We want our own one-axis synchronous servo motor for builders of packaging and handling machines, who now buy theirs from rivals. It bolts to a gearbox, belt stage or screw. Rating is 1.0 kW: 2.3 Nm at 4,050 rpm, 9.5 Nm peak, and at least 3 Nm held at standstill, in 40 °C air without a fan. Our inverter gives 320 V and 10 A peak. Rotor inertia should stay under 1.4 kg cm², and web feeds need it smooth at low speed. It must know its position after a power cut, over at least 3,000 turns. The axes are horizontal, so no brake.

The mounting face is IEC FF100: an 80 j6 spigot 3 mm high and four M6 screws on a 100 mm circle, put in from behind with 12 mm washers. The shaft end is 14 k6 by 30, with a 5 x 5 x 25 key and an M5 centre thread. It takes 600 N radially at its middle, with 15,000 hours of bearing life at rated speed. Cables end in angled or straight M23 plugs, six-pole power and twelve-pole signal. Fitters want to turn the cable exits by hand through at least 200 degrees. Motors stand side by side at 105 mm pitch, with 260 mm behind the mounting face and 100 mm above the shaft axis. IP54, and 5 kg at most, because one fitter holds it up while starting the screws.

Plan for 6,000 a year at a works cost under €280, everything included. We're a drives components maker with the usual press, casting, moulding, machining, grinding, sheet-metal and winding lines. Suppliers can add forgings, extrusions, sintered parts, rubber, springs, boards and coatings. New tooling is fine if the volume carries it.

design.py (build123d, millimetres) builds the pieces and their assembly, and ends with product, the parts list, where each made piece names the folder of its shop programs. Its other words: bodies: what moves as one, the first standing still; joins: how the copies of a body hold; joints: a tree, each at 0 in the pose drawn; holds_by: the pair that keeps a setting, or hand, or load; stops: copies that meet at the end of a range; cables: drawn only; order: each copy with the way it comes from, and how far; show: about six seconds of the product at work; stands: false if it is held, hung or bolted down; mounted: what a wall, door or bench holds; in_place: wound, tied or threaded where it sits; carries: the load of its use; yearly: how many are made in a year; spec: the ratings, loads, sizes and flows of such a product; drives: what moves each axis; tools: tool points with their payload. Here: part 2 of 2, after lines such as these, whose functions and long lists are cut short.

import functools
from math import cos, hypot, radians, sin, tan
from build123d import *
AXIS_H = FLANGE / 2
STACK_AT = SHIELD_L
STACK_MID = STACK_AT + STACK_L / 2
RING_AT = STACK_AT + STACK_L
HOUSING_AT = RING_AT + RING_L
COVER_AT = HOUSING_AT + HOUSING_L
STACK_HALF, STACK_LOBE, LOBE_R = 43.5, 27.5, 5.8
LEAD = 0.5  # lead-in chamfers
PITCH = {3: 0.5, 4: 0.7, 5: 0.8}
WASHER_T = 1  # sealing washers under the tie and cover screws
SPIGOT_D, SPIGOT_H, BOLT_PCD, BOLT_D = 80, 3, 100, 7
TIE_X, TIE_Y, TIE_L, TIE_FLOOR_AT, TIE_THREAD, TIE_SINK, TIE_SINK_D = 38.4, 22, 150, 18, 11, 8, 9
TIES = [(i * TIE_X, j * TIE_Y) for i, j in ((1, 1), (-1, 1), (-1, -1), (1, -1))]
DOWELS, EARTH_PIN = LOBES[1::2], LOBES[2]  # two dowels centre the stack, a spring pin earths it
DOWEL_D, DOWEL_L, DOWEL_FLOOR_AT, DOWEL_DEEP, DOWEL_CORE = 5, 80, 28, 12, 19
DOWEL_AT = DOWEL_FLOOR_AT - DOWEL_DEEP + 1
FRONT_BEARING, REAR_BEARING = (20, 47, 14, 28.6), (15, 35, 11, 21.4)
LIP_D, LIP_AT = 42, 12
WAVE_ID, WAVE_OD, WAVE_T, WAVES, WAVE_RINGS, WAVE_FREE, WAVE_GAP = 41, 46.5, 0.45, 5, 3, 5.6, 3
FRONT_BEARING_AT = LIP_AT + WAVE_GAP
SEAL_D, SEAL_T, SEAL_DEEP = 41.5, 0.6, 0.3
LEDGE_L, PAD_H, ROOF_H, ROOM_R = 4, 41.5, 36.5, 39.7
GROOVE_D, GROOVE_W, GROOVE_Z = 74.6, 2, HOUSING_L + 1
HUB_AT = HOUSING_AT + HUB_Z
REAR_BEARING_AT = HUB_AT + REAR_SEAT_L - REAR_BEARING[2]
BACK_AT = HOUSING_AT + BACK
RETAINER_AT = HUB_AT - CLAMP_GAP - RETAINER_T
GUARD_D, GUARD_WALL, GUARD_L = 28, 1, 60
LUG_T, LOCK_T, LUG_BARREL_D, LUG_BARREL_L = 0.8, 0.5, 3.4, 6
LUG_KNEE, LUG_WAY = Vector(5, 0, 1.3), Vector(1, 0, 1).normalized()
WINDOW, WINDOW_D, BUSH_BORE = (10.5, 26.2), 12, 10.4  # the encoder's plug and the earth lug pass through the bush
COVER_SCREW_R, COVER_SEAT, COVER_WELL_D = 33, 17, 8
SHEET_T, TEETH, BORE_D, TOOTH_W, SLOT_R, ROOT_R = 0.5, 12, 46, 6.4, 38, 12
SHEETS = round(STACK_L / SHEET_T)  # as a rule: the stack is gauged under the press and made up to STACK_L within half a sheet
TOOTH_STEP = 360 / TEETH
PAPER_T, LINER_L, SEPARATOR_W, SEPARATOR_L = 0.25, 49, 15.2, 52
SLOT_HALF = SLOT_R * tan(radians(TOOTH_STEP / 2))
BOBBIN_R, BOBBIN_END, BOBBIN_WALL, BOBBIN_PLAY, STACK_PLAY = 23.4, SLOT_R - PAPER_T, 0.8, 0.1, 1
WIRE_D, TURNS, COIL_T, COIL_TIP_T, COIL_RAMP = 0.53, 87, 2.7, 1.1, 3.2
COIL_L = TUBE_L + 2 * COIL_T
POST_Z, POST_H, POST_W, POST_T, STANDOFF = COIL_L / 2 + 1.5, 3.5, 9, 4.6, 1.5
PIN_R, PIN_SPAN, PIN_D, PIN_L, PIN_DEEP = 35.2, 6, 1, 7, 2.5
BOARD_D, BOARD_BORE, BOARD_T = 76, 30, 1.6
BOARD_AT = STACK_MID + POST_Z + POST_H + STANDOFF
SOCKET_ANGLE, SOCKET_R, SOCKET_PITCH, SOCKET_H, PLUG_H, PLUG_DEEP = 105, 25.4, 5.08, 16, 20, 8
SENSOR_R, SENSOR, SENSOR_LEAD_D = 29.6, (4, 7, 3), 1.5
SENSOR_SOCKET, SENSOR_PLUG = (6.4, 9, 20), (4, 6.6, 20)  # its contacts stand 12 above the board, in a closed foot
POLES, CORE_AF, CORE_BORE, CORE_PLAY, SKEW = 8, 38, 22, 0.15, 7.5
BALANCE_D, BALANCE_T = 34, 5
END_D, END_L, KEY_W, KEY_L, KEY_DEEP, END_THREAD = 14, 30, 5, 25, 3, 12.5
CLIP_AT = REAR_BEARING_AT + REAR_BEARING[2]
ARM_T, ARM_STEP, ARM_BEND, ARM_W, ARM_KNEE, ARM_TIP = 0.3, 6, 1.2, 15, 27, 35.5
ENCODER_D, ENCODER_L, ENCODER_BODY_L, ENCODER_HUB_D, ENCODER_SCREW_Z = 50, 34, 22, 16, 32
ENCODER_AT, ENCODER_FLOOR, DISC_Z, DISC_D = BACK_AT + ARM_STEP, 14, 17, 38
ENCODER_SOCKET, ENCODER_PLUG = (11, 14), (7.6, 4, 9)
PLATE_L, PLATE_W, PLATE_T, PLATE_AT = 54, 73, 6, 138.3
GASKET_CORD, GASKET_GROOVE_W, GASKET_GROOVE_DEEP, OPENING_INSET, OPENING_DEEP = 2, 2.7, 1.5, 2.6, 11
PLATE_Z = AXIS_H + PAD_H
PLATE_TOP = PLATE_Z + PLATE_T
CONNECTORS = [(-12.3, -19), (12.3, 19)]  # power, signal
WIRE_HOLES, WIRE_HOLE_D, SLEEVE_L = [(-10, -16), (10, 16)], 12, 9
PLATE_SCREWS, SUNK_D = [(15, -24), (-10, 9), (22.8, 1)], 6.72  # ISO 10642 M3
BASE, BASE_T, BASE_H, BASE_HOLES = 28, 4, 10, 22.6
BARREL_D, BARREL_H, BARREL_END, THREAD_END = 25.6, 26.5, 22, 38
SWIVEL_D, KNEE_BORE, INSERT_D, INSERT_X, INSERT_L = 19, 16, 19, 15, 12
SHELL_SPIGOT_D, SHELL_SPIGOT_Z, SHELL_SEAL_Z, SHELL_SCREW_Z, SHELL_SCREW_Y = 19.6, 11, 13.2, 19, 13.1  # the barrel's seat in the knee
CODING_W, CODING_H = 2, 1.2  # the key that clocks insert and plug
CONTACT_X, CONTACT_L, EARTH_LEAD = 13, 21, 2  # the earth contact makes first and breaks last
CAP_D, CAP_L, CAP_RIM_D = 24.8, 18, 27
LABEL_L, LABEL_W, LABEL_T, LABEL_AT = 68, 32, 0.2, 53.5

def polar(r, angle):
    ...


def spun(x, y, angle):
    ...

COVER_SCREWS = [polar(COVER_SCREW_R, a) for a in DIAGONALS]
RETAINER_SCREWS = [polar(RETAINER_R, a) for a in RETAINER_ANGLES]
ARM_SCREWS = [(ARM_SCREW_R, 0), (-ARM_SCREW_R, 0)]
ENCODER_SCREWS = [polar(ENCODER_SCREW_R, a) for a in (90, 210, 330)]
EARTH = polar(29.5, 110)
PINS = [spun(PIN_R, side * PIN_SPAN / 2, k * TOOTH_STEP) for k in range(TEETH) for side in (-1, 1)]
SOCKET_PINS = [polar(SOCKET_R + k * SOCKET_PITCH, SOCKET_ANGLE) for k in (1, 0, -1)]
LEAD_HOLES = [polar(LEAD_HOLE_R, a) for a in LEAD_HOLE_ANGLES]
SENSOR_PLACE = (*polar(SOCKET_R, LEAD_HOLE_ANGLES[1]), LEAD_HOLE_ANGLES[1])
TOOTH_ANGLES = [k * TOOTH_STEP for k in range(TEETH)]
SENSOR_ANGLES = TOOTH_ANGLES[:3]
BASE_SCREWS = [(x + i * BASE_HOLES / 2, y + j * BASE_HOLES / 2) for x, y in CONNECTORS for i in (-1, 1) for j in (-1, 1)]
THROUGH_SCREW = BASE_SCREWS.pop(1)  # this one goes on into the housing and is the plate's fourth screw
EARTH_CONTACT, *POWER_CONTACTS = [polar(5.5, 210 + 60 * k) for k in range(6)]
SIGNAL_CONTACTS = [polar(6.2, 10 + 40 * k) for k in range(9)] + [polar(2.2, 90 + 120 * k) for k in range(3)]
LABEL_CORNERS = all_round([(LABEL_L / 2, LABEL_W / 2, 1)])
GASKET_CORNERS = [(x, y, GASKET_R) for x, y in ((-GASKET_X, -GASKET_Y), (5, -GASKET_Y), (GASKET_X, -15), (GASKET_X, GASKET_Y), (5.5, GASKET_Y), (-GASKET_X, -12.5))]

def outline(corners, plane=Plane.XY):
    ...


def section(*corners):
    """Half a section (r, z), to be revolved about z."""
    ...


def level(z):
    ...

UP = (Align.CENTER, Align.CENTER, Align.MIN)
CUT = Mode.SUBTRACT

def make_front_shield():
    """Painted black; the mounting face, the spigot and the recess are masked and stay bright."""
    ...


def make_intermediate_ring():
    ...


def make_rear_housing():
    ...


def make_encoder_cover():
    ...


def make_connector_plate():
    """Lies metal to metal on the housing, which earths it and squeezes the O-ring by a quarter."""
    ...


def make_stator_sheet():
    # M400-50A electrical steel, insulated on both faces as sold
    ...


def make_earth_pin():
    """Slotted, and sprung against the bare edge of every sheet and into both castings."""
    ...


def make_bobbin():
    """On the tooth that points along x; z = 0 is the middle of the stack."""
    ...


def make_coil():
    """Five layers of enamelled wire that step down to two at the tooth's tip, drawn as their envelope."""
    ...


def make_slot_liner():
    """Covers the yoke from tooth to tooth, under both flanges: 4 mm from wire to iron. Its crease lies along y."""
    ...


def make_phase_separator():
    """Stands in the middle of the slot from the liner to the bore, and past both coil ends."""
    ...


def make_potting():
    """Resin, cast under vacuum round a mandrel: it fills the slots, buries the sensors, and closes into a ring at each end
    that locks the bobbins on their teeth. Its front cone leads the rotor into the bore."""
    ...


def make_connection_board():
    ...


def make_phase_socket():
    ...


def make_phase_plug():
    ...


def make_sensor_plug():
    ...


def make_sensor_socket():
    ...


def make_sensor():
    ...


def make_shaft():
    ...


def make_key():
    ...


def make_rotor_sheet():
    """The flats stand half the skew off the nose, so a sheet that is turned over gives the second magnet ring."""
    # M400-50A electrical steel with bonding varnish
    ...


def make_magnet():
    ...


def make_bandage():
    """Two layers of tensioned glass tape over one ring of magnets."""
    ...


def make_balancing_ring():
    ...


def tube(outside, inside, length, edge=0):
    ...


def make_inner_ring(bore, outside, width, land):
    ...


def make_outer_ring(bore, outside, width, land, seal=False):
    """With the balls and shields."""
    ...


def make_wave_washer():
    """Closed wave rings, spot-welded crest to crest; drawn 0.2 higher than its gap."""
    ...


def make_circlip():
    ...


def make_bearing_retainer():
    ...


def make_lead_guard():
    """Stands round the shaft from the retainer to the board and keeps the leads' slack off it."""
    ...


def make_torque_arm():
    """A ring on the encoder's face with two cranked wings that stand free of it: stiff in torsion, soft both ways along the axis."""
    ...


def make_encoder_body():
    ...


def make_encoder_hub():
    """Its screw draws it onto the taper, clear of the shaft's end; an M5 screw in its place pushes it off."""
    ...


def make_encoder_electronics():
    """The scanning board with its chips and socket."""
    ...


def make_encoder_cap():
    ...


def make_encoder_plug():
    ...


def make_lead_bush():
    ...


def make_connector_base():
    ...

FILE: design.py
@functools.cache
def elbow():
    """Knee and barrel as one: the barrel points along x and ends in the M23 x 1 thread."""
    r, neck = BARREL_D / 2, SWIVEL_D / 2
    mouth = Plane((0, 0, BARREL_H), x_dir=(0, 1, 0), z_dir=(1, 0, 0))
    with BuildPart() as back:
        extrude(outline([(-r + 0.2, -r), (r - 0.2, -r), (r - 0.2, r - 0.2, r - 1), (-r + 0.2, r - 0.2, r - 1)], mouth), -r - 1)
        extrude(outline([(0, -r), (0, r), (-r + 3.5, r, 4), (-r + 0.2, r - 4, 3), (-r + 0.2, 4 - r, 3), (-r + 3.5, -r, 4)]), 50, mode=Mode.INTERSECT)
        extrude(outline([(1, BARREL_H + 2), (-9, BARREL_H - r), (1, BARREL_H - r)], Plane.XZ), r, both=True, mode=CUT)
        with GridLocations(BASE_HOLES, BASE_HOLES, 2, 2):  # flutes that let the driver reach the base screws
            Hole(3)
    with BuildPart() as part:
        revolve(section((0, 0.4), (neck + 0.8, 0.4), (neck + 0.8, 1.45), (neck, 1.45), (neck, 6.8), (neck - 0.75, 6.8), (neck - 0.75, 8.2),
                        (neck, 8.2), (neck, BASE_H + 0.05), (r - 2, BASE_H + 0.05), (r - 0.1, BASE_H + 3, 2), (r - 0.1, BARREL_H), (0, BARREL_H)), Axis.Z)
        add(back.part)
        revolve(outline([(-1, BARREL_H), (-1, BARREL_H + r), (7, BARREL_H + r), (7.4, BARREL_H + r + 0.2), (12, BARREL_H + r + 0.2), (12.4, BARREL_H + r),
                         (BARREL_END, BARREL_H + r, 0.6), (BARREL_END, BARREL_H + 11.5), (THREAD_END, BARREL_H + 11.5, 0.6), (THREAD_END, BARREL_H)], Plane.XZ),
                Axis(mouth.origin, mouth.z_dir))
        # spine along the top, and the arched panel on the back
        top = BARREL_H + r
        extrude(outline([(-r + 0.1, top - 3), (BARREL_END - 2, top - 3), (BARREL_END - 2, top + 0.1, 0.5), (-r + 0.1, top + 1, 1.5)], Plane.XZ), 4.5, both=True)
        extrude(outline([(-8.5, -r - 1, 2), (8.5, -r - 1, 2), (8.5, r - 2.5, 7), (-8.5, r - 2.5, 7)], mouth.offset(-r + 4)), -4.5)
        with Locations(mouth):
            Sphere(KNEE_BORE / 2 + 0.2, mode=CUT)
            Cylinder(KNEE_BORE / 2, THREAD_END, align=UP, mode=CUT)
        Cylinder(KNEE_BORE / 2, BARREL_H, align=UP, mode=CUT)
        with BuildSketch(mouth.offset(INSERT_X)):
            Circle(INSERT_D / 2)
            with Locations((0, INSERT_D / 2)):
                Rectangle(CODING_W, 2 * CODING_H, mode=CUT)
        extrude(amount=THREAD_END, mode=CUT)
    return part.part


MITRE = Plane((0, 0, BARREL_H - 0.8), z_dir=(1, 0, 1))
SHELL_SCREW = Location(Plane((0, SHELL_SCREW_Y, SHELL_SCREW_Z), z_dir=(0, 1, 0)))


def make_connector_knee():
    with BuildPart() as knee:
        add(elbow())
        split(bisect_by=MITRE, keep=Keep.BOTTOM)
        with Locations((0, 0, SHELL_SPIGOT_Z - 0.2)):
            Cylinder(SHELL_SPIGOT_D / 2 + 0.05, 2 * BARREL_H, align=UP, mode=CUT)
        with Locations(SHELL_SCREW):
            Cylinder(3 / 2, 8, mode=CUT)
    return knee.part


def make_connector_barrel():
    """Closes the wired knee: its spigot goes down into it with an O-ring, and a set screw in a dimple locks it."""
    r, z = SHELL_SPIGOT_D / 2, SHELL_SEAL_Z
    with BuildPart() as spigot:
        add(elbow())
        revolve(section((0, SHELL_SPIGOT_Z), (r - 0.4, SHELL_SPIGOT_Z), (r, SHELL_SPIGOT_Z + 0.7), (r, z - 0.7), (r - 0.75, z - 0.7), (r - 0.75, z + 0.7),
                        (r, z + 0.7), (r, 2 * BARREL_H), (0, 2 * BARREL_H)), Axis.Z, mode=Mode.INTERSECT)
        split(bisect_by=MITRE, keep=Keep.BOTTOM)
    with BuildPart() as barrel:
        add(elbow())
        split(bisect_by=MITRE, keep=Keep.TOP)
        add(spigot.part)
        with Locations(SHELL_SCREW):
            Cylinder(3.05 / 2, 8, mode=CUT)
    return barrel.part


def make_insert(contacts, d):
    with BuildPart() as insert:
        add(tube(INSERT_D + 0.04, 0, INSERT_L, LEAD))
        with Locations(*contacts):
            Hole((d - 0.04) / 2)
        with Locations((0, INSERT_D / 2)):
            Box(CODING_W + 0.1, 2 * CODING_H + 0.2, INSERT_L, align=UP, mode=CUT)
    return insert.part


def make_transport_cap():
    r = CAP_D / 2
    with BuildPart() as cap:
        revolve(section((11.48, 0), (r, 0, 0.6), (r + 0.2, CAP_L - 3.3, 1.5), (CAP_RIM_D / 2, CAP_L - 2.5, 0.4), (CAP_RIM_D / 2, CAP_L, 0.6),
                        (0, CAP_L), (0, CAP_L - 1.5), (11.48, CAP_L - 1.5)), Axis.Z)
        with PolarLocations(CAP_RIM_D / 2 + 0.6, 24):
            Hole(1.1)
    return cap.part


def make_plate_gasket():
    """An O-ring as it lies in its groove."""
    path = outline(GASKET_CORNERS).outer_wire()
    with BuildPart() as gasket:
        with BuildSketch(Plane(path @ 0, z_dir=path % 0)):
            Circle(GASKET_CORD / 2)
        sweep(path=path)
    return gasket.part


def make_rating_label():
    with BuildPart() as label:
        extrude(outline(LABEL_CORNERS), LABEL_T)
    return label.part


def make_earth_lug():
    """A ring tongue with its crimp barrel bent half up: it passes the lead bush end on."""
    with BuildPart() as lug:
        with BuildSketch():
            Circle(4)
            Rectangle(LUG_KNEE.X + 1.2, LUG_BARREL_D, align=(Align.MIN, Align.CENTER))
            Circle(4.3 / 2, mode=CUT)
        extrude(amount=LUG_T)
        with Locations(Plane(LUG_KNEE, z_dir=LUG_WAY)):
            Cylinder(LUG_BARREL_D / 2, LUG_BARREL_L, align=UP)
    return lug.part


def make_o_ring(bore, cord):
    with BuildPart() as ring:
        Torus((bore + cord) / 2, cord / 2)
    return ring.part


def make_screw(kind, m, length):
    r, tip = m / 2, 0.12 * m
    head, top, key = {
        "cap": ([(r, 0), (0.75 * m + 0.5, 0), (0.75 * m + 0.5, 0.9 * m), (0.65 * m + 0.5, m)], m, {3: 2.5, 4: 3, 5: 4}[m]),
        "pan": ([(r, 0), (2.8, 0), (2.8, 1.1), (2.3, 2.4, 1.3)], 2.4, 0),
        "sunk": ([(r, -0.62 * m), (1.12 * m, 0)], 0, 2),
        "set": ([(r, 0)], 0, 1.5)}[kind]
    with BuildPart() as screw:
        revolve(section((0, -length), (r - tip, -length), (r, tip - length), *head, (0, top)), Axis.Z)
        with BuildSketch(level(top)):
            if key:
                RegularPolygon(key / 2, 6, major_radius=False)
            else:
                Rectangle(2.8, 0.7)
                Rectangle(0.7, 2.8)
        extrude(amount=-0.5 * m, mode=CUT)
    return screw.part


# ---------------------------------------------------------------- places

def station(at, x=0, y=0, angle=0):
    return Location(Plane((at, 0, AXIS_H), x_dir=(0, 1, 0), z_dir=(1, 0, 0))) * Pos(x, y) * Rot(0, 0, angle)


def on_plate(x, y, z=0):
    return Pos(PLATE_AT + x, y, PLATE_TOP + z)


def in_barrel(connector, along, x=0, y=0):
    return on_plate(*connector, BARREL_H) * Location(Plane.YZ) * Pos(x, y, along)


FLIP = Rot(0, 180, 0)
POWER, SIGNAL = CONNECTORS
MAGNET_RINGS = [(STACK_AT, SKEW / 2), (STACK_MID, -SKEW / 2)]
COIL_END_AT = STACK_MID + COIL_L / 2
PIN_AT = STACK_MID + POST_Z + POST_H - PIN_DEEP
PLUG_AT = BOARD_AT + BOARD_T + SOCKET_H - PLUG_DEEP
SENSOR_PLUG_AT = BOARD_AT + BOARD_T + SENSOR_SOCKET[2] - PLUG_DEEP
IN_SLOT_ROOT = Location(Plane((SLOT_R, SLOT_HALF, 0), x_dir=(0, 1, 0), z_dir=(-1, 0, 0)))
IN_SLOT_MIDDLE = Rot(0, 0, TOOTH_STEP / 2) * Pos(BOBBIN_R + SEPARATOR_W / 2, -PAPER_T / 2) * Rot(-90, 0, 0)
ENCODER_PLUG_AT = ENCODER_AT + ENCODER_BODY_L + 5

if __name__ == "__main__":
    stator_sheet, rotor_sheet, magnet, bandage = make_stator_sheet(), make_rotor_sheet(), make_magnet(), make_bandage()
    bobbin, coil, liner, separator, sensor = make_bobbin(), make_coil(), make_slot_liner(), make_phase_separator(), make_sensor()
    pin, dowel, balancing_ring = tube(PIN_D, 0, PIN_L), tube(DOWEL_D, 0, DOWEL_L, 0.4), make_balancing_ring()
    base, knee, barrel, cap = make_connector_base(), make_connector_knee(), make_connector_barrel(), make_transport_cap()
    sleeve, base_seal, swivel_seal = tube(SWIVEL_D + 1.6, SWIVEL_D - 0.3, 3.5), make_o_ring(23, 1.5), make_o_ring(17.5, 1)
    power_contact, signal_contact = tube(2, 0, CONTACT_L, 0.3), tube(1, 0, CONTACT_L, 0.15)
    tie_screw, cover_screw, retainer_screw = make_screw("cap", 5, TIE_L), make_screw("cap", 4, 20), make_screw("cap", 3, 12)
    arm_screw, base_screw, plate_screw = make_screw("cap", 3, 6), make_screw("pan", 3, 8), make_screw("sunk", 3, 12)
    lead_sleeve = tube(WIRE_HOLE_D - 0.06, WIRE_HOLE_D - 1.6, SLEEVE_L, 0.2)
    shell_seal, shell_screw = make_o_ring(18, 1), make_screw("set", 3, 4)
    tie_washer, cover_washer = tube(7.5, 5.2, WASHER_T), tube(7, 4.2, WASHER_T)
    assembly = Compound(children=[
        station(0) * make_front_shield(),  # Front shield-1
        station(RING_AT) * make_intermediate_ring(),  # Intermediate ring-1
        station(HOUSING_AT) * make_rear_housing(),  # Rear housing-1
        station(COVER_AT) * make_encoder_cover(),  # Encoder cover-1
        *[station(STACK_AT + k * SHEET_T) * stator_sheet for k in range(SHEETS)],  # Stator sheet
        *[station(STACK_MID, angle=a) * bobbin for a in TOOTH_ANGLES],  # Bobbin
        *[station(STACK_MID, angle=a) * coil for a in TOOTH_ANGLES],  # Coil
        *[station(STACK_MID, angle=a) * IN_SLOT_ROOT * liner for a in TOOTH_ANGLES],  # Slot liner
        *[station(STACK_MID, angle=a) * IN_SLOT_MIDDLE * separator for a in TOOTH_ANGLES],  # Phase separator
        *[station(PIN_AT, *p) * pin for p in PINS],  # Terminal pin
        station(STACK_MID) * make_potting(),  # Potting-1
        station(COIL_END_AT, SENSOR_R) * sensor,  # Temperature sensor-1
        *[station(COIL_END_AT, *polar(SENSOR_R, a), a) * sensor for a in SENSOR_ANGLES[1:]],  # Thermistor
        station(BOARD_AT) * make_connection_board(),  # Connection board-1
        station(BOARD_AT + BOARD_T, *SOCKET_PINS[1], SOCKET_ANGLE) * make_phase_socket(),  # Phase socket-1
        station(PLUG_AT, *SOCKET_PINS[1], SOCKET_ANGLE) * make_phase_plug(),  # Phase plug-1
        station(BOARD_AT + BOARD_T, *SENSOR_PLACE) * make_sensor_socket(),  # Sensor socket-1
        station(SENSOR_PLUG_AT, *SENSOR_PLACE) * make_sensor_plug(),  # Sensor plug-1
        *[station(DOWEL_AT, *p) * dowel for p in DOWELS],  # Stack dowel
        station(DOWEL_AT, *EARTH_PIN) * make_earth_pin(),  # Earth pin-1
        *[station(COVER_AT - TIE_SINK, *p) * tie_washer for p in TIES],  # Tie washer
        *[station(COVER_AT - TIE_SINK + WASHER_T, *p) * tie_screw for p in TIES],  # Tie screw
        station(0) * make_shaft(),  # Shaft-1
        Pos(-END_L / 2, 0, AXIS_H + END_D / 2 - KEY_DEEP) * make_key(),  # Key-1
        *[station(STACK_AT + k * SHEET_T) * rotor_sheet for k in range(SHEETS // 2)],  # Rotor sheet
        *[station(STACK_MID + (k + 1) * SHEET_T) * FLIP * rotor_sheet for k in range(SHEETS // 2)],  # Rotor sheet
        *[station(at, angle=skew + k * 360 / POLES) * magnet for at, skew in MAGNET_RINGS for k in range(POLES)],  # Magnet
        *[station(at, angle=skew) * bandage for at, skew in MAGNET_RINGS],  # Bandage
        *[station(at) * balancing_ring for at in (STACK_AT - BALANCE_T, RING_AT)],  # Balancing ring
        station(LIP_AT - 0.1) * make_wave_washer(),  # Wave washer-1
        station(FRONT_BEARING_AT) * make_inner_ring(*FRONT_BEARING),  # Front bearing inner-1
        station(FRONT_BEARING_AT) * make_outer_ring(*FRONT_BEARING, seal=True),  # Front bearing outer-1
        station(FRONT_BEARING_AT + SEAL_DEEP) * tube(SEAL_D, FRONT_BEARING[3] - 0.2, SEAL_T),  # Front bearing seal-1
        station(REAR_BEARING_AT) * make_inner_ring(*REAR_BEARING),  # Rear bearing inner-1
        station(REAR_BEARING_AT) * make_outer_ring(*REAR_BEARING),  # Rear bearing outer-1
        station(CLIP_AT) * make_circlip(),  # Circlip-1
        station(RETAINER_AT) * make_bearing_retainer(),  # Bearing retainer-1
        station(REAR_BEARING_AT - 0.5 - GUARD_L) * make_lead_guard(),  # Lead guard-1
        *[station(RETAINER_AT, *p) * FLIP * retainer_screw for p in RETAINER_SCREWS],  # Retainer screw
        station(BACK_AT, *EARTH) * make_earth_lug(),  # Earth lug-1
        station(BACK_AT + LUG_T, *EARTH) * tube(8, 4.3, LOCK_T),  # Earth washer-1
        station(BACK_AT + LUG_T + LOCK_T, *EARTH) * make_screw("cap", 4, 8),  # Earth screw-1
        station(BACK_AT, *WINDOW) * make_lead_bush(),  # Lead bush-1
        station(BACK_AT) * make_torque_arm(),  # Torque arm-1
        *[station(ENCODER_AT - ARM_T, *p) * FLIP * arm_screw for p in ENCODER_SCREWS],  # Arm screw
        *[station(BACK_AT + ARM_T, *p) * arm_screw for p in ARM_SCREWS],  # Arm screw
        station(ENCODER_AT) * make_encoder_body(),  # Encoder body-1
        station(ENCODER_AT) * make_encoder_hub(),  # Encoder hub-1
        station(ENCODER_AT + DISC_Z) * tube(DISC_D, ENCODER_HUB_D - 4, 1),  # Encoder disc-1
        station(ENCODER_AT + ENCODER_BODY_L) * make_encoder_electronics(),  # Encoder electronics-1
        station(ENCODER_AT + ENCODER_BODY_L) * make_encoder_cap(),  # Encoder cap-1
        station(ENCODER_AT + ENCODER_SCREW_Z) * make_screw("cap", 4, 30),  # Encoder screw-1
        station(ENCODER_PLUG_AT, *ENCODER_SOCKET) * make_encoder_plug(),  # Encoder plug-1
        station(HOUSING_AT + GROOVE_Z + GROOVE_W / 2) * make_o_ring(74, 1.5),  # Cover seal-1
        *[station(COVER_AT + COVER_SEAT, *p) * cover_washer for p in COVER_SCREWS],  # Cover washer
        *[station(COVER_AT + COVER_SEAT + WASHER_T, *p) * cover_screw for p in COVER_SCREWS],  # Cover screw
        Pos(PLATE_AT, 0, PLATE_Z - GASKET_GROOVE_DEEP / 2) * make_plate_gasket(),  # Plate gasket-1
        Pos(PLATE_AT, 0, PLATE_Z) * make_connector_plate(),  # Connector plate-1
        *[on_plate(*p) * plate_screw for p in PLATE_SCREWS],  # Plate screw
        *[on_plate(*p, -SLEEVE_L) * lead_sleeve for p in WIRE_HOLES],  # Lead sleeve
        *[on_plate(*c) * base for c in CONNECTORS],  # Connector base
        *[on_plate(*c) * knee for c in CONNECTORS],  # Connector knee
        *[on_plate(*c) * barrel for c in CONNECTORS],  # Connector barrel
        *[on_plate(*c, 2.5) * sleeve for c in CONNECTORS],  # Friction sleeve
        *[on_plate(*c, 0.6) * base_seal for c in CONNECTORS],  # Base seal
        *[on_plate(*c, 7.5) * swivel_seal for c in CONNECTORS],  # Swivel seal
        *[on_plate(*p, BASE_T) * base_screw for p in BASE_SCREWS],  # Base screw
        on_plate(*THROUGH_SCREW, BASE_T) * make_screw("pan", 3, 16),  # Through screw-1
        *[on_plate(*c, SHELL_SEAL_Z) * shell_seal for c in CONNECTORS],  # Shell seal
        *[on_plate(*c) * SHELL_SCREW * shell_screw for c in CONNECTORS],  # Shell screw
        in_barrel(POWER, INSERT_X) * make_insert([EARTH_CONTACT, *POWER_CONTACTS], 2),  # Power insert-1
        in_barrel(SIGNAL, INSERT_X) * make_insert(SIGNAL_CONTACTS, 1),  # Signal insert-1
        *[in_barrel(POWER, CONTACT_X, *p) * power_contact for p in POWER_CONTACTS],  # Power contact
        in_barrel(POWER, CONTACT_X, *EARTH_CONTACT) * tube(2, 0, CONTACT_L + EARTH_LEAD, 0.3),  # Earth contact-1
        *[in_barrel(SIGNAL, CONTACT_X, *p) * signal_contact for p in SIGNAL_CONTACTS],  # Signal contact
        *[in_barrel(c, BARREL_END) * cap for c in CONNECTORS],  # Transport cap
        Pos(LABEL_AT, 0, AXIS_H + STACK_HALF) * make_rating_label(),  # Rating label-1
    ])


# ---------------------------------------------------------------- wiring

REAR, FRONT, ABOVE, BELOW, FAR, NEAR = [1, 0, 0], [-1, 0, 0], [0, 0, 1], [0, 0, -1], [0, 1, 0], [0, -1, 0]


def inside(at, x, y, way):
    return ["frame", [at, x, AXIS_H + y], way]


def outward(angle):
    return [0, *polar(1, angle)]


def to_contact(k, contact, dx, dy):
    """Up through the terminal opening, the plate's sleeve and the knee to the crimp end of a contact."""
    (x, y), (hole_x, hole_y), body = CONNECTORS[k], WIRE_HOLES[k], ("power connector", "signal connector")[k]
    x, hole_x = x + PLATE_AT, hole_x + PLATE_AT
    return [inside(hole_x + dx, hole_y + dy, ROOF_H, ABOVE), inside(hole_x + dx, hole_y + dy, PLATE_TOP - AXIS_H, ABOVE),
            [body, [x + dx, y + dy, PLATE_TOP + BARREL_H + contact[1] - 11], ABOVE],
            [body, [x + CONTACT_X, y + contact[0], PLATE_TOP + BARREL_H + contact[1]], REAR]]


def wire(d, finish, *through):
    return {"d": d, "finish": finish, "through": list(through)}


def coil_tails():
    return [wire(WIRE_D, "copper", inside(COIL_END_AT, *spun(32.5, side * PIN_SPAN / 2, a), REAR),
                 inside(BOARD_AT - STANDOFF / 2, *spun(PIN_R - PIN_D / 2, side * PIN_SPAN / 2, a), outward(a)))
            for a in TOOTH_ANGLES for side in (-1, 1)]


def power_leads():
    """Each lies in a loop beside the guard, long enough to be plugged in while the plate is held off the opening."""
    x, y, start = PLATE_AT + WIRE_HOLES[0][0], WIRE_HOLES[0][1], PLUG_AT + PLUG_H
    leads = []
    for k, (colour, contact, dx, dy) in enumerate((("black", 4, -2.5, -2.5), ("brown", 2, -2.5, 1), ("grey", 1, 1, 1))):
        leads.append(wire(1.6, f"{colour} plastic", inside(start, *SOCKET_PINS[k], REAR), inside(start + 18 - 2.5 * k, -22, 10, BELOW),
                          inside(x + 6, dy - 22, 2 * k - 12, FRONT), inside(x + dx, dy - 22, 8, ABOVE), *to_contact(0, POWER_CONTACTS[contact], dx, dy)))
    crimp, run = LUG_KNEE + LUG_WAY * LUG_BARREL_L, (WINDOW[0] - 2, WINDOW[1] + 2.8)
    return leads + [wire(1.6, "#7fb023 plastic", inside(BACK_AT + crimp.Z, EARTH[0] + crimp.X, EARTH[1], [LUG_WAY.Z, LUG_WAY.X, 0]),
                         inside(BACK_AT + 2, *run, FRONT), inside(HUB_AT, *run, FRONT), inside(RETAINER_AT - 2, -2, 29, NEAR), inside(RETAINER_AT - 4, -29, 8, BELOW),
                         inside(x + 10, -29, -12, FRONT), inside(x + 1, -28, 8, ABOVE), *to_contact(0, EARTH_CONTACT, 1, -2.5))]

def encoder_leads():
    (x, y), start, leads = ENCODER_SOCKET, ENCODER_PLUG_AT + ENCODER_PLUG[2], []
    colours, turn = ("red", "blue", "white", "brown", "#e89ab0", "black", "grey", "green"), RETAINER_AT - 7
    for k, (colour, contact) in enumerate(zip(colours, (4, 3, 2, 1, 5, 6, 7, 8))):
        across, row = (k % 4 - 1.5) * 1.4, (k // 4 - 0.5) * 1.4
        run = WINDOW[1] + row
        leads.append(wire(0.9, f"{colour} plastic", inside(start, x + across, y - row, REAR),
                          inside(start + 6 + row, x + across, (y + WINDOW[1]) / 2, ABOVE), inside(start, x + across, run, FRONT),
                          inside(BACK_AT + 2, x + across, run, FRONT), inside(RETAINER_AT, x + across, run, FRONT),
                          inside(turn + row, 22 + across, 16, BELOW), inside(turn - 6, 22 + across, -8 - row, FRONT),
                          inside(turn - 12 - row, 22 + across, 14, ABOVE), *to_contact(1, SIGNAL_CONTACTS[contact], 1.5 - row, across)))
    return leads


def sensor_leads():
    """Double insulated throughout: from sensor to sensor in the resin, through the board to their socket, and from its plug to the contacts."""
    at, top, start = COIL_END_AT + SENSOR[2] / 2, BOARD_AT + BOARD_T, SENSOR_PLUG_AT + SENSOR_PLUG[2]
    lead, angle = functools.partial(wire, SENSOR_LEAD_D, "white plastic"), SENSOR_PLACE[2]
    ends = [[inside(at, *spun(SENSOR_R, side * SENSOR[1] / 2, a), outward(a + 90)) for side in (-1, 1)] for a in SENSOR_ANGLES]
    ends[0][0][2] = outward(-90)
    through = [[inside(BOARD_AT, *hole, REAR), inside(top + 1, *hole, REAR)] for hole in LEAD_HOLES]
    leads = [*[lead(a[1], b[0]) for a, b in zip(ends, ends[1:])],
             lead(ends[0][0], *through[0], inside(top + 10, *polar(28, 20), outward(110)),
                  inside(top + 10, *spun(SOCKET_R, -SENSOR_SOCKET[1] / 2, angle), outward(angle + 90))),
             lead(ends[2][1], *through[1], inside(top + 10, *polar(SOCKET_R + SENSOR_SOCKET[0] / 2, angle), outward(angle + 180)))]
    for contact, side in ((11, 1), (10, -1)):
        leads.append(lead(inside(start, *spun(SOCKET_R, side * 1.6, angle), REAR), inside(start + 7 + side, 16.5, 13, BELOW),
                          inside(start + 1, 17, -8 - side, FRONT), inside(start - 6 - side, 19, 12, ABOVE),
                          *to_contact(1, SIGNAL_CONTACTS[contact], -2, side)))
    return leads


# ---------------------------------------------------------------- product

def copies(name, count, first=1):
    return [f"{name}-{k}" for k in range(first, first + count)]


def put(names, way, travel):
    return {"put": names if isinstance(names, list) else [names], "from": way, "travel": travel}


def made(folder, material, finish, **more):
    return {"folder": folder, "material": material, "finish": finish, **more}


def bought(name, material, finish, grams, **more):
    return {"bought": name, "material": material, "finish": finish, "grams": grams, **more}


STATOR_SHEETS, ROTOR_SHEETS, MAGNETS = copies("Stator sheet", SHEETS), copies("Rotor sheet", SHEETS), copies("Magnet", 2 * POLES)
TOOTH_NUMBERS = range(1, TEETH + 1)
ENCODER_PARTS = ["Encoder body-1", "Encoder hub-1", "Encoder disc-1", "Encoder electronics-1", "Encoder cap-1"]
SWIVELS = [("power", "Power", ["Earth contact-1", *copies("Power contact", len(POWER_CONTACTS))], [-266.5, 17.8]),
           ("signal", "Signal", copies("Signal contact", len(SIGNAL_CONTACTS)), [-32.8, 198.5])]
SWIVEL_MEETS = {"power": ("Connector knee-2", "Connector barrel-2"), "signal": ("Transport cap-1", "Connector knee-1")}
BLACK = "#17191a paint"
ENCODER = "multiturn sine-cosine encoder, 50 mm, 1:10 taper hub, 1024 periods, 4096 turns, 7 to 12 V 80 mA"
RECEPTACLE = "M23 rotatable angled receptacle housing, 28 mm flange"
SLEEVED = "in double shrink sleeve with double-insulated leads, reinforced insulation to EN 61800-5-1, 4 kV"

product = {
    "name": "Synchronous servo motor, 89 mm frame, 1.0 kW",
    "yearly": 6000,
    "pieces": {
        "Front shield": made("front_shield", "aluminium A380", BLACK, inside="aluminium"),
        "Intermediate ring": made("intermediate_ring", "aluminium A380", BLACK),
        "Rear housing": made("rear_housing", "aluminium A380", BLACK),
        "Encoder cover": made("encoder_cover", "aluminium A380", BLACK),
        "Connector plate": made("connector_plate", "aluminium A380", BLACK),
        "Stator sheet": made("stator_sheet", "electrical steel M400-50A", BLACK),
        "Rotor sheet": made("rotor_sheet", "electrical steel M400-50A", "steel"),
        "Shaft": made("shaft", "steel C45", "steel"),
        "Balancing ring": made("balancing_ring", "aluminium 6061-T6", "aluminium"),
        "Bobbin": made("bobbin", "PPS-GF40", "#e6dcc0 plastic"),  # bears class F, and is V0 by nature
        "Slot liner": bought(f"aramid-polyester laminate {PAPER_T} mm, class F, die cut and creased", "PET", "#f0e8d0 plastic", 0.2),
        "Phase separator": bought(f"aramid-polyester laminate {PAPER_T} mm, class F, die cut", "PET", "#f0e8d0 plastic", 0.2),
        "Connection board": made("connection_board", "FR4", "green plastic"),
        "Bearing retainer": made("bearing_retainer", "mild steel S235", "zinc steel"),
        "Lead guard": made("lead_guard", "PA6 V0", "#e6dcc0 plastic"),
        "Torque arm": made("torque_arm", "stainless spring steel 301", "stainless steel"),
        "Rating label": made("rating_label", "PET", "#d4d6d6 plastic"),
        "Coil": bought(f"enamelled copper winding wire {WIRE_D} mm, grade 2, class 200, {TURNS} turns", "copper", "copper", 19),
        "Terminal pin": bought("tinned terminal pin 1 x 7", "brass C260", "tin", 0.05),
        "Magnet": bought("NdFeB N45UH loaf magnet 20 x 15 x 3.3, nickel plated", "neodymium", "nickel", 6),
        "Bandage": bought("epoxy glass-fibre banding tape 20 x 0.15", "glass fibre", "#c9b878 plastic", 1.5),
        "Temperature sensor": bought(f"KTY83-110 silicon temperature sensor, {SLEEVED}", "epoxy", "white plastic", 0.2),
        "Thermistor": bought(f"PTC thermistor 150 C, DIN 44081, {SLEEVED}", "epoxy", "black plastic", 0.2),
        "Sensor socket": bought("keyed 2-pole crimp socket on a closed foot, latching, 250 V 3 A", "PA6 V0", "white plastic", 1.2),
        "Sensor plug": bought("keyed 2-pole crimp plug, latching, 250 V 3 A", "PA6 V0", "white plastic", 0.7),
        "Phase socket": bought("keyed 3-pole board header, 5.08 pitch, 400 V 12 A", "PA6 V0", "green plastic", 2),
        "Phase plug": bought("keyed 3-pole crimp plug, 5.08 pitch, 400 V 12 A", "PA6 V0", "green plastic", 4),
        "Key": bought("DIN 6885 A parallel key 5 x 5 x 25", "steel C45", "steel", 4.7),
        "Front bearing inner": {"bought": "BEARING 6204"},
        "Front bearing outer": {"bought": "BEARING 6204"},
        "Front bearing seal": bought("FKM contact seal of a 6204-2RS", "rubber FKM", "#7a3414 plastic", 0.4),
        "Rear bearing inner": {"bought": "BEARING 6202"},
        "Rear bearing outer": {"bought": "BEARING 6202"},
        "Wave washer": bought(f"crest-to-crest wave spring washer {WAVE_ID} x {WAVE_OD} x {WAVE_T}, {WAVE_RINGS} rings of {WAVES} waves, {WAVE_FREE} high when free, "
                              f"150 N at {WAVE_GAP}", "spring steel", "blackened steel", 4, flexible=True),
        "Circlip": bought("DIN 471 circlip 15 x 1", "spring steel", "blackened steel", 0.7, flexible=True),
        "Encoder body": bought(ENCODER, "zinc", "aluminium", 185, threads=[
            {"male": False, "d": 3, "pitch": PITCH[3], "from": [*p, 0], "to": [*p, 8]} for p in ENCODER_SCREWS]),
        "Encoder hub": bought(ENCODER, "stainless steel 303", "stainless steel", 37),
        "Encoder disc": bought(ENCODER, "glass", "clear", 3),
        "Encoder electronics": bought(ENCODER, "FR4", "green plastic", 12),
        "Encoder cap": bought(ENCODER, "aluminium 5052-H32", "aluminium", 13),
        "Encoder plug": bought("keyed 8-pole crimp plug, two rows, 50 V 1 A", "PA6 V0", "white plastic", 0.5),
        "Lead bush": bought("nylon cable bush for a 12 mm hole", "PA6", "black plastic", 0.2),
        "Lead sleeve": bought("nylon cable sleeve 12 x 9", "PA6", "black plastic", 0.3),
        "Potting": bought("filled epoxy casting resin, class F", "epoxy", "#8a5a2b plastic", 99),
        "Earth lug": bought("ring terminal M4, 1 mm2, bent 45 degrees", "copper", "tin", 0.9),
        "Earth pin": bought(f"ISO 13337 slotted spring pin {DOWEL_D} x {DOWEL_L}", "spring steel", "steel", 4.1),
        "Connector base": bought(RECEPTACLE, "zinc", BLACK, 20),
        "Connector knee": bought(RECEPTACLE, "zinc", BLACK, 31, threads=[
            {"male": False, "d": 3, "pitch": PITCH[3], "from": [0, BARREL_D / 2, SHELL_SCREW_Z], "to": [0, SHELL_SPIGOT_D / 2, SHELL_SCREW_Z]}]),
        "Connector barrel": bought(RECEPTACLE, "zinc", BLACK, 67),
        "Friction sleeve": bought(RECEPTACLE, "TPU", "white plastic", 0.3),
        "Swivel seal": bought(RECEPTACLE, "rubber FKM", "black rubber", 0.1),
        "Shell seal": {"bought": "ORING 18x1"},
        "Shell screw": {"bought": "ISO4026 M3x4"},
        "Plate gasket": bought("NBR O-ring, 2 mm cord, 43 mm bore", "rubber NBR", "black rubber", 0.5),
        "Base seal": {"bought": "ORING 23x1.5"},
        "Cover seal": {"bought": "ORING 74x1.5"},
        "Power insert": bought("M23 keyed contact carrier, 6 poles, 630 V 20 A", "PBT-GF30 V0", "#d9731a plastic", 4.5),
        "Signal insert": bought("M23 keyed contact carrier, 12 poles, 160 V 7 A", "PBT-GF30 V0", "grey plastic", 4.5),
        "Power contact": bought("crimp pin contact 2 mm, 20 A", "brass C360", "gold", 0.6),
        "Earth contact": bought("leading crimp pin contact 2 mm, 20 A", "brass C360", "gold", 0.6),
        "Signal contact": bought("crimp pin contact 1 mm, 7 A", "brass C360", "gold", 0.15),
        "Transport cap": bought("push-on protective cap for M23", "LDPE", "#232526 plastic", 3.4),
        "Stack dowel": {"bought": f"ISO2338 {DOWEL_D}x{DOWEL_L}"},
        "Tie screw": bought(f"motor through-bolt M5 x {TIE_L}, socket head, 8.8", "steel", "zinc steel", 25, threads=[
            {"male": True, "d": 5, "pitch": PITCH[5], "from": [0, 0, 22 - TIE_L], "to": [0, 0, -TIE_L]}]),
        "Tie washer": bought("DIN 7603 A copper sealing washer 5 x 7.5 x 1", "copper", "copper", 0.2),
        "Cover washer": bought("copper sealing washer 4 x 7 x 1", "copper", "copper", 0.2),
        "Earth washer": bought("DIN 6798 A 4.3 serrated lock washer", "spring steel", "zinc steel", 0.1),
        # All screws but the earth screw go in with sealing thread lock, which closes the through holes; the retainer's take 0.5 Nm.
        "Cover screw": {"bought": "ISO4762 M4x20"},
        "Retainer screw": {"bought": "ISO4762 M3x12"},
        "Arm screw": {"bought": "ISO4762 M3x6"},
        "Earth screw": {"bought": "ISO4762 M4x8"},
        "Encoder screw": {"bought": "ISO4762 M4x30"},
        "Plate screw": {"bought": "ISO10642 M3x12", "finish": "blackened steel"},
        "Base screw": {"bought": "ISO7045 M3x8", "finish": "blackened steel"},
        "Through screw": {"bought": "ISO7045 M3x16", "finish": "blackened steel"},
    },
    "bodies": {
        "frame": ["Front shield-1"],
        "rotor": ["Shaft-1", "Key-1", *ROTOR_SHEETS, *MAGNETS, *copies("Bandage", 2), *copies("Balancing ring", 2), "Front bearing inner-1",
                  "Rear bearing inner-1", "Circlip-1", "Encoder hub-1", "Encoder disc-1", "Encoder screw-1"],
        **{f"{name} connector": [f"Connector knee-{k}", f"Connector barrel-{k}", f"Swivel seal-{k}", f"Shell seal-{k}", f"Shell screw-{k}",
                                 f"Transport cap-{k}", f"{kind} insert-1", *contacts] for k, (name, kind, contacts, _) in enumerate(SWIVELS, 1)},
    },
    "joins": [
        # The stator is stacked on a mandrel, pressed, and laser welded along the four grooves of its rim: the seams join all sheets for earth too.
        *[[a, b, "weld"] for a, b in zip(STATOR_SHEETS, STATOR_SHEETS[1:])],
        *[[a, b, "glue"] for a, b in zip(ROTOR_SHEETS, ROTOR_SHEETS[1:])],  # bonding varnish
        *[[f"Bobbin-{k}", STATOR_SHEETS[-1], "glue"] for k in TOOTH_NUMBERS],
        *[[f"Coil-{k}", f"Bobbin-{k}", "glue"] for k in TOOTH_NUMBERS],
        *[["Potting-1", f"{other}-{k}", "glue"] for k in TOOTH_NUMBERS for other in ("Coil", "Slot liner", "Phase separator")],
        *[[name, f"Coil-{k}", "glue"] for k, name in enumerate(["Temperature sensor-1", *copies("Thermistor", 2)], 1)],
        *[[name, f"Bobbin-{k // 2 + 1}", "glue"] for k, name in enumerate(copies("Terminal pin", 2 * TEETH))],
        *[[name, "Connection board-1", "solder"] for name in [*copies("Terminal pin", 2 * TEETH), "Phase socket-1"]],
        ["Rating label-1", "Front shield-1", "glue"],
        *[[name, ROTOR_SHEETS[k // POLES * SHEETS // 2 + SHEETS // 4], "glue"] for k, name in enumerate(MAGNETS)],
        *[[name, f"Bandage-{k // POLES + 1}", "glue"] for k, name in enumerate(MAGNETS)],
        # retaining compound fills the play of the core's bore and nose, so reversing torque finds no backlash
        *[[name, "Shaft-1", "glue"] for name in ROTOR_SHEETS],
        *[[name, f"Balancing ring-{k}", "glue"] for k, name in enumerate((ROTOR_SHEETS[0], ROTOR_SHEETS[-1]), 1)],
        *[[name, "Shaft-1", "press"] for name in ("Key-1", *copies("Balancing ring", 2), "Front bearing inner-1", "Rear bearing inner-1")],
        # The dowels are m6 in H7, a tap fit, and are shut in at both ends
        *[[name, "Front shield-1", "press"] for name in copies("Stack dowel", 2)],
        *[["Earth pin-1", name, "press"] for name in ("Front shield-1", "Intermediate ring-1")],
        ["Front bearing seal-1", "Front bearing outer-1", "snap"],
        ["Rear bearing outer-1", "Rear housing-1", "press"],  # the retainer clamps the ring too
        ["Lead guard-1", "Bearing retainer-1", "glue"],
        ["Sensor socket-1", "Connection board-1", "glue"],
        ["Circlip-1", "Shaft-1", "snap"],
        ["Lead bush-1", "Rear housing-1", "glue"],
        *[[name, "Connector plate-1", "glue"] for name in copies("Lead sleeve", 2)],
        ["Phase plug-1", "Phase socket-1", "press"],
        ["Sensor plug-1", "Sensor socket-1", "press"],
        ["Encoder plug-1", "Encoder electronics-1", "press"],
        *[[name, f"Connector barrel-{k}", "press"] for k, (_, kind, _, _) in enumerate(SWIVELS, 1) for name in (f"{kind} insert-1", f"Transport cap-{k}")],
        *[[name, f"{kind} insert-1", "press"] for _, kind, contacts, _ in SWIVELS for name in contacts],
    ],
    "joints": [
        {"name": "shaft", "type": "hinge", "on": "frame", "moves": "rotor", "at": [0, 0, AXIS_H], "axis": REAR},
        *[{"name": f"{name} swivel", "type": "hinge", "on": "frame", "moves": f"{name} connector", "at": list(on_plate(*CONNECTORS[k - 1]).position),
           "axis": ABOVE, "range": swing, "holds_by": [f"Friction sleeve-{k}", f"Connector knee-{k}"]} for k, (name, _, _, swing) in enumerate(SWIVELS, 1)],
    ],
    # A swivel has no stop of its own: its range ends where its cap or plug meets the other connector.
    "stops": [{"joint": f"{name} swivel", "at": end, "between": [f"Transport cap-{k}", other]}
              for k, (name, _, _, swing) in enumerate(SWIVELS, 1) for end, other in zip(swing, SWIVEL_MEETS[name])],
    "drives": [{"joint": "shaft", "by": ["Coil-1", "Magnet-1"], "rated": 2.3, "peak": 9.5, "speed": 4050 * 6, "brake": False}],
    "tools": [{"on": "Shaft-1", "at": [-END_L / 2, 0, AXIS_H], "payload_kg": 60}],
    "order": [
        *[{"group": f"coil {k}", "steps": [
            {"put": [f"Bobbin-{k}"]}, put(copies("Terminal pin", 2, 2 * k - 1), REAR, 10), {"put": [f"Coil-{k}"], "in_place": "wound"}]} for k in TOOTH_NUMBERS],
        {"group": "board", "steps": [{"put": ["Connection board-1"]}, put(["Phase socket-1", "Sensor socket-1"], REAR, 10)]},
        {"group": "stator", "steps": [
            {"put": STATOR_SHEETS[:1]}, *[put(name, REAR, 2) for name in STATOR_SHEETS[1:]],
            put([*copies("Stack dowel", 2), "Earth pin-1"], FRONT, 50), put(copies("Slot liner", TEETH), REAR, 50),
            *[{"put": [f"@coil {k}"], "path": [[0, *polar(-30, a)], [50, 0, 0]]} for k, a in enumerate(TOOTH_ANGLES, 1)],
            put(copies("Phase separator", TEETH), REAR, 60),
            put(["Temperature sensor-1", *copies("Thermistor", 2)], REAR, 15), put("@board", REAR, 15),
            {"put": ["Potting-1"], "in_place": "poured"}]},
        {"group": "rotor", "steps": [
            {"put": ["Shaft-1"]}, put("Balancing ring-1", REAR, 150), *[put(name, REAR, 145) for name in ROTOR_SHEETS], put("Balancing ring-2", REAR, 105),
            *[put(name, outward(k * 360 / POLES + MAGNET_RINGS[k // POLES][1]), 8) for k, name in enumerate(MAGNETS)],
            *[{"put": [name], "in_place": "wound"} for name in copies("Bandage", 2)],
            put(["Front bearing inner-1", "Front bearing outer-1"], FRONT, 60), put("Front bearing seal-1", FRONT, 50)]},
        {"group": "retainer", "steps": [{"put": ["Bearing retainer-1"]}, put("Lead guard-1", FRONT, 10)]},
        # The fixed bearing is clamped on the bench, through the housing's open end; the guard is the retainer's handle.
        {"group": "housing", "steps": [
            {"put": ["Rear housing-1"]}, put(["Rear bearing inner-1", "Rear bearing outer-1"], FRONT, 65),
            put("@retainer", FRONT, 60), put(copies("Retainer screw", 3), FRONT, 75), put("Lead bush-1", REAR, 10)]},
        {"group": "encoder", "steps": [{"put": ENCODER_PARTS}, put("Torque arm-1", FRONT, 10), put(copies("Arm screw", 3), FRONT, 15)]},
        *[{"group": f"{name} barrel", "steps": [
            {"put": [f"{kind} insert-1"]}, put(contacts, FRONT, 25), put(f"Connector barrel-{k}", FRONT, 30), put(f"Shell seal-{k}", BELOW, 6)]}
          for k, (name, kind, contacts, _) in enumerate(SWIVELS, 1)],
        # The plate is wired and tested on the bench: the crimped contacts go up through sleeve and knee into their inserts, and the three plugs and the earth lug hang below.
        {"group": "terminals", "steps": [
            {"put": ["Connector plate-1"]}, put([*copies("Lead sleeve", 2), *copies("Base seal", 2)], ABOVE, 12),
            *[put([f"{part}-{k}" for part in ("Connector base", "Connector knee", "Friction sleeve", "Swivel seal")], ABOVE, 45) for k in (1, 2)],
            put(copies("Base screw", len(BASE_SCREWS)), ABOVE, 50),
            *[put(f"@{name} barrel", ABOVE, 30) for name, *_ in SWIVELS], put(copies("Shell screw", 2), FAR, 8)]},
        {"group": "shield", "steps": [{"put": ["Front shield-1"]}, put("Wave washer-1", REAR, 40)]},
        # The motor is built round its rotor. Until the housing is on, the shaft stands with the drive end's shoulder on a tube anvil, under a tail centre.
        # The shield waits on a lift table round the anvil; stator, ring and housing wait on the tail centre's long quill
        # and come down on two guide rods in the tie screw holes, so the magnets can't pull in.
        {"put": ["@rotor"]},
        put("@shield", FRONT, 85),  # the table stops short, so the housing can't land before its bearing is home; the tie screws close the gap
        put("@stator", REAR, 150),  # this joint, the ring's and the housing's take a film of flange sealant
        put("Intermediate ring-1", REAR, 105),
        put("@housing", REAR, 100),  # the ring's spigot centres it; a sleeve through the lip presses on the inner ring, against the anvil, so no ball takes the force
        put("Circlip-1", REAR, 25),
        put(copies("Tie washer", 4), REAR, 15),
        put(copies("Tie screw", 4), REAR, 155),
        put("@encoder", REAR, 25),
        put(["Encoder screw-1", *copies("Arm screw", 2, 4)], REAR, 50),
        # The plugs and the lug go in through the terminal opening while the plate is held over it.
        put("Plate gasket-1", ABOVE, 10),
        {"put": ["Sensor plug-1"], "path": [[15, 0, 0], [0, -16, 0], [0, 0, 40]]},
        {"put": ["Phase plug-1"], "path": [[19, 0, 0], [0, -4.5, 0], [0, 0, 40]]},
        {"put": ["Encoder plug-1"], "path": [[10, 0, 0], [0, WINDOW[0] - ENCODER_SOCKET[0], WINDOW[1] - ENCODER_SOCKET[1] + 0.4], [-72, 0, 0], [0, 0, 30]]},
        put("Earth lug-1", REAR, 10), put("Earth washer-1", REAR, 10), put("Earth screw-1", REAR, 15),
        put("@terminals", ABOVE, 15),
        put([*copies("Plate screw", 2, 2), "Through screw-1"], ABOVE, 55),
        {"put": ["Plate screw-1"], "path": [[0, 0, 12.5], [0, -20, 0]]},  # the power connector is swung aside for the driver
        # Commutation: direct current from U to V and W pulls the rotor onto a pole, and the encoder stores that angle as its zero.
        put("Cover seal-1", REAR, 50),  # greased
        put("Encoder cover-1", REAR, 55),
        put(copies("Cover washer", 4), REAR, 50),
        put(copies("Cover screw", 4), REAR, 70),
        put("Rating label-1", ABOVE, 10),
        {"put": ["Key-1"], "path": [[0, 0, 8], [-30, 0, 0]]},
        put(copies("Transport cap", 2), REAR, 85),
    ],
    # Supplies, all from the inverter in its cabinet, which also holds the fuses, the current limit and the stop circuit (safe torque off):
    #   three phases, 320 V 270 Hz, 2.2 A rated, 3.1 A at standstill and 10 A peak: power contacts, three 0.75 mm2 leads, phase plug, board, four coils a phase, star point
    #   protective earth: leading contact, green-yellow lead, lug on its own screw in the bare back face of the rear housing; from there by the bare
    #     seats of the tie screws to the front shield, and by the earth pin to the welded stack and the ring
    #   encoder, 8 V 80 mA: signal contacts and eight strands (supply, ground, sine, cosine, their references, data pair) to the encoder plug
    #   temperature input, 2 mA: two signal contacts, sensor plug, then the silicon sensor and both thermistors in series, one on each phase;
    #     the inverter holds the curve of the whole chain and trips at its knee
    "cables": [*power_leads(), *encoder_leads(), *sensor_leads(), *coil_tails()],
    "show": [{"move": {"shaft": 90}, "seconds": 0.7}, {"move": {"shaft": 180}, "seconds": 0.7},
             {"move": {"shaft": 1260}, "seconds": 2.4, "steady": True}, {"move": {"shaft": 720}, "seconds": 1.2},
             {"move": {"power swivel": -90, "signal swivel": 90}, "seconds": 1}],
    "stands": False,
    "mounted": ["Front shield-1"],
    "carries": [{"on": ["Shaft-1"], "newtons": 600}],
    "spec": {"grams": 4300, "size": [259, 91, 132], "volts": 320, "watts": 1000, "ip": 54,
             "mates": [["Front shield-1", f"PCD {BOLT_PCD}"], ["Shaft-1", "M5"]],
             "loads": [{"joint": "shaft", "newton_metres": 9.5}, {"on": "Shaft-1", "newtons": 600, "way": BELOW, "at": [-END_L / 2, 0, AXIS_H]}]},
}
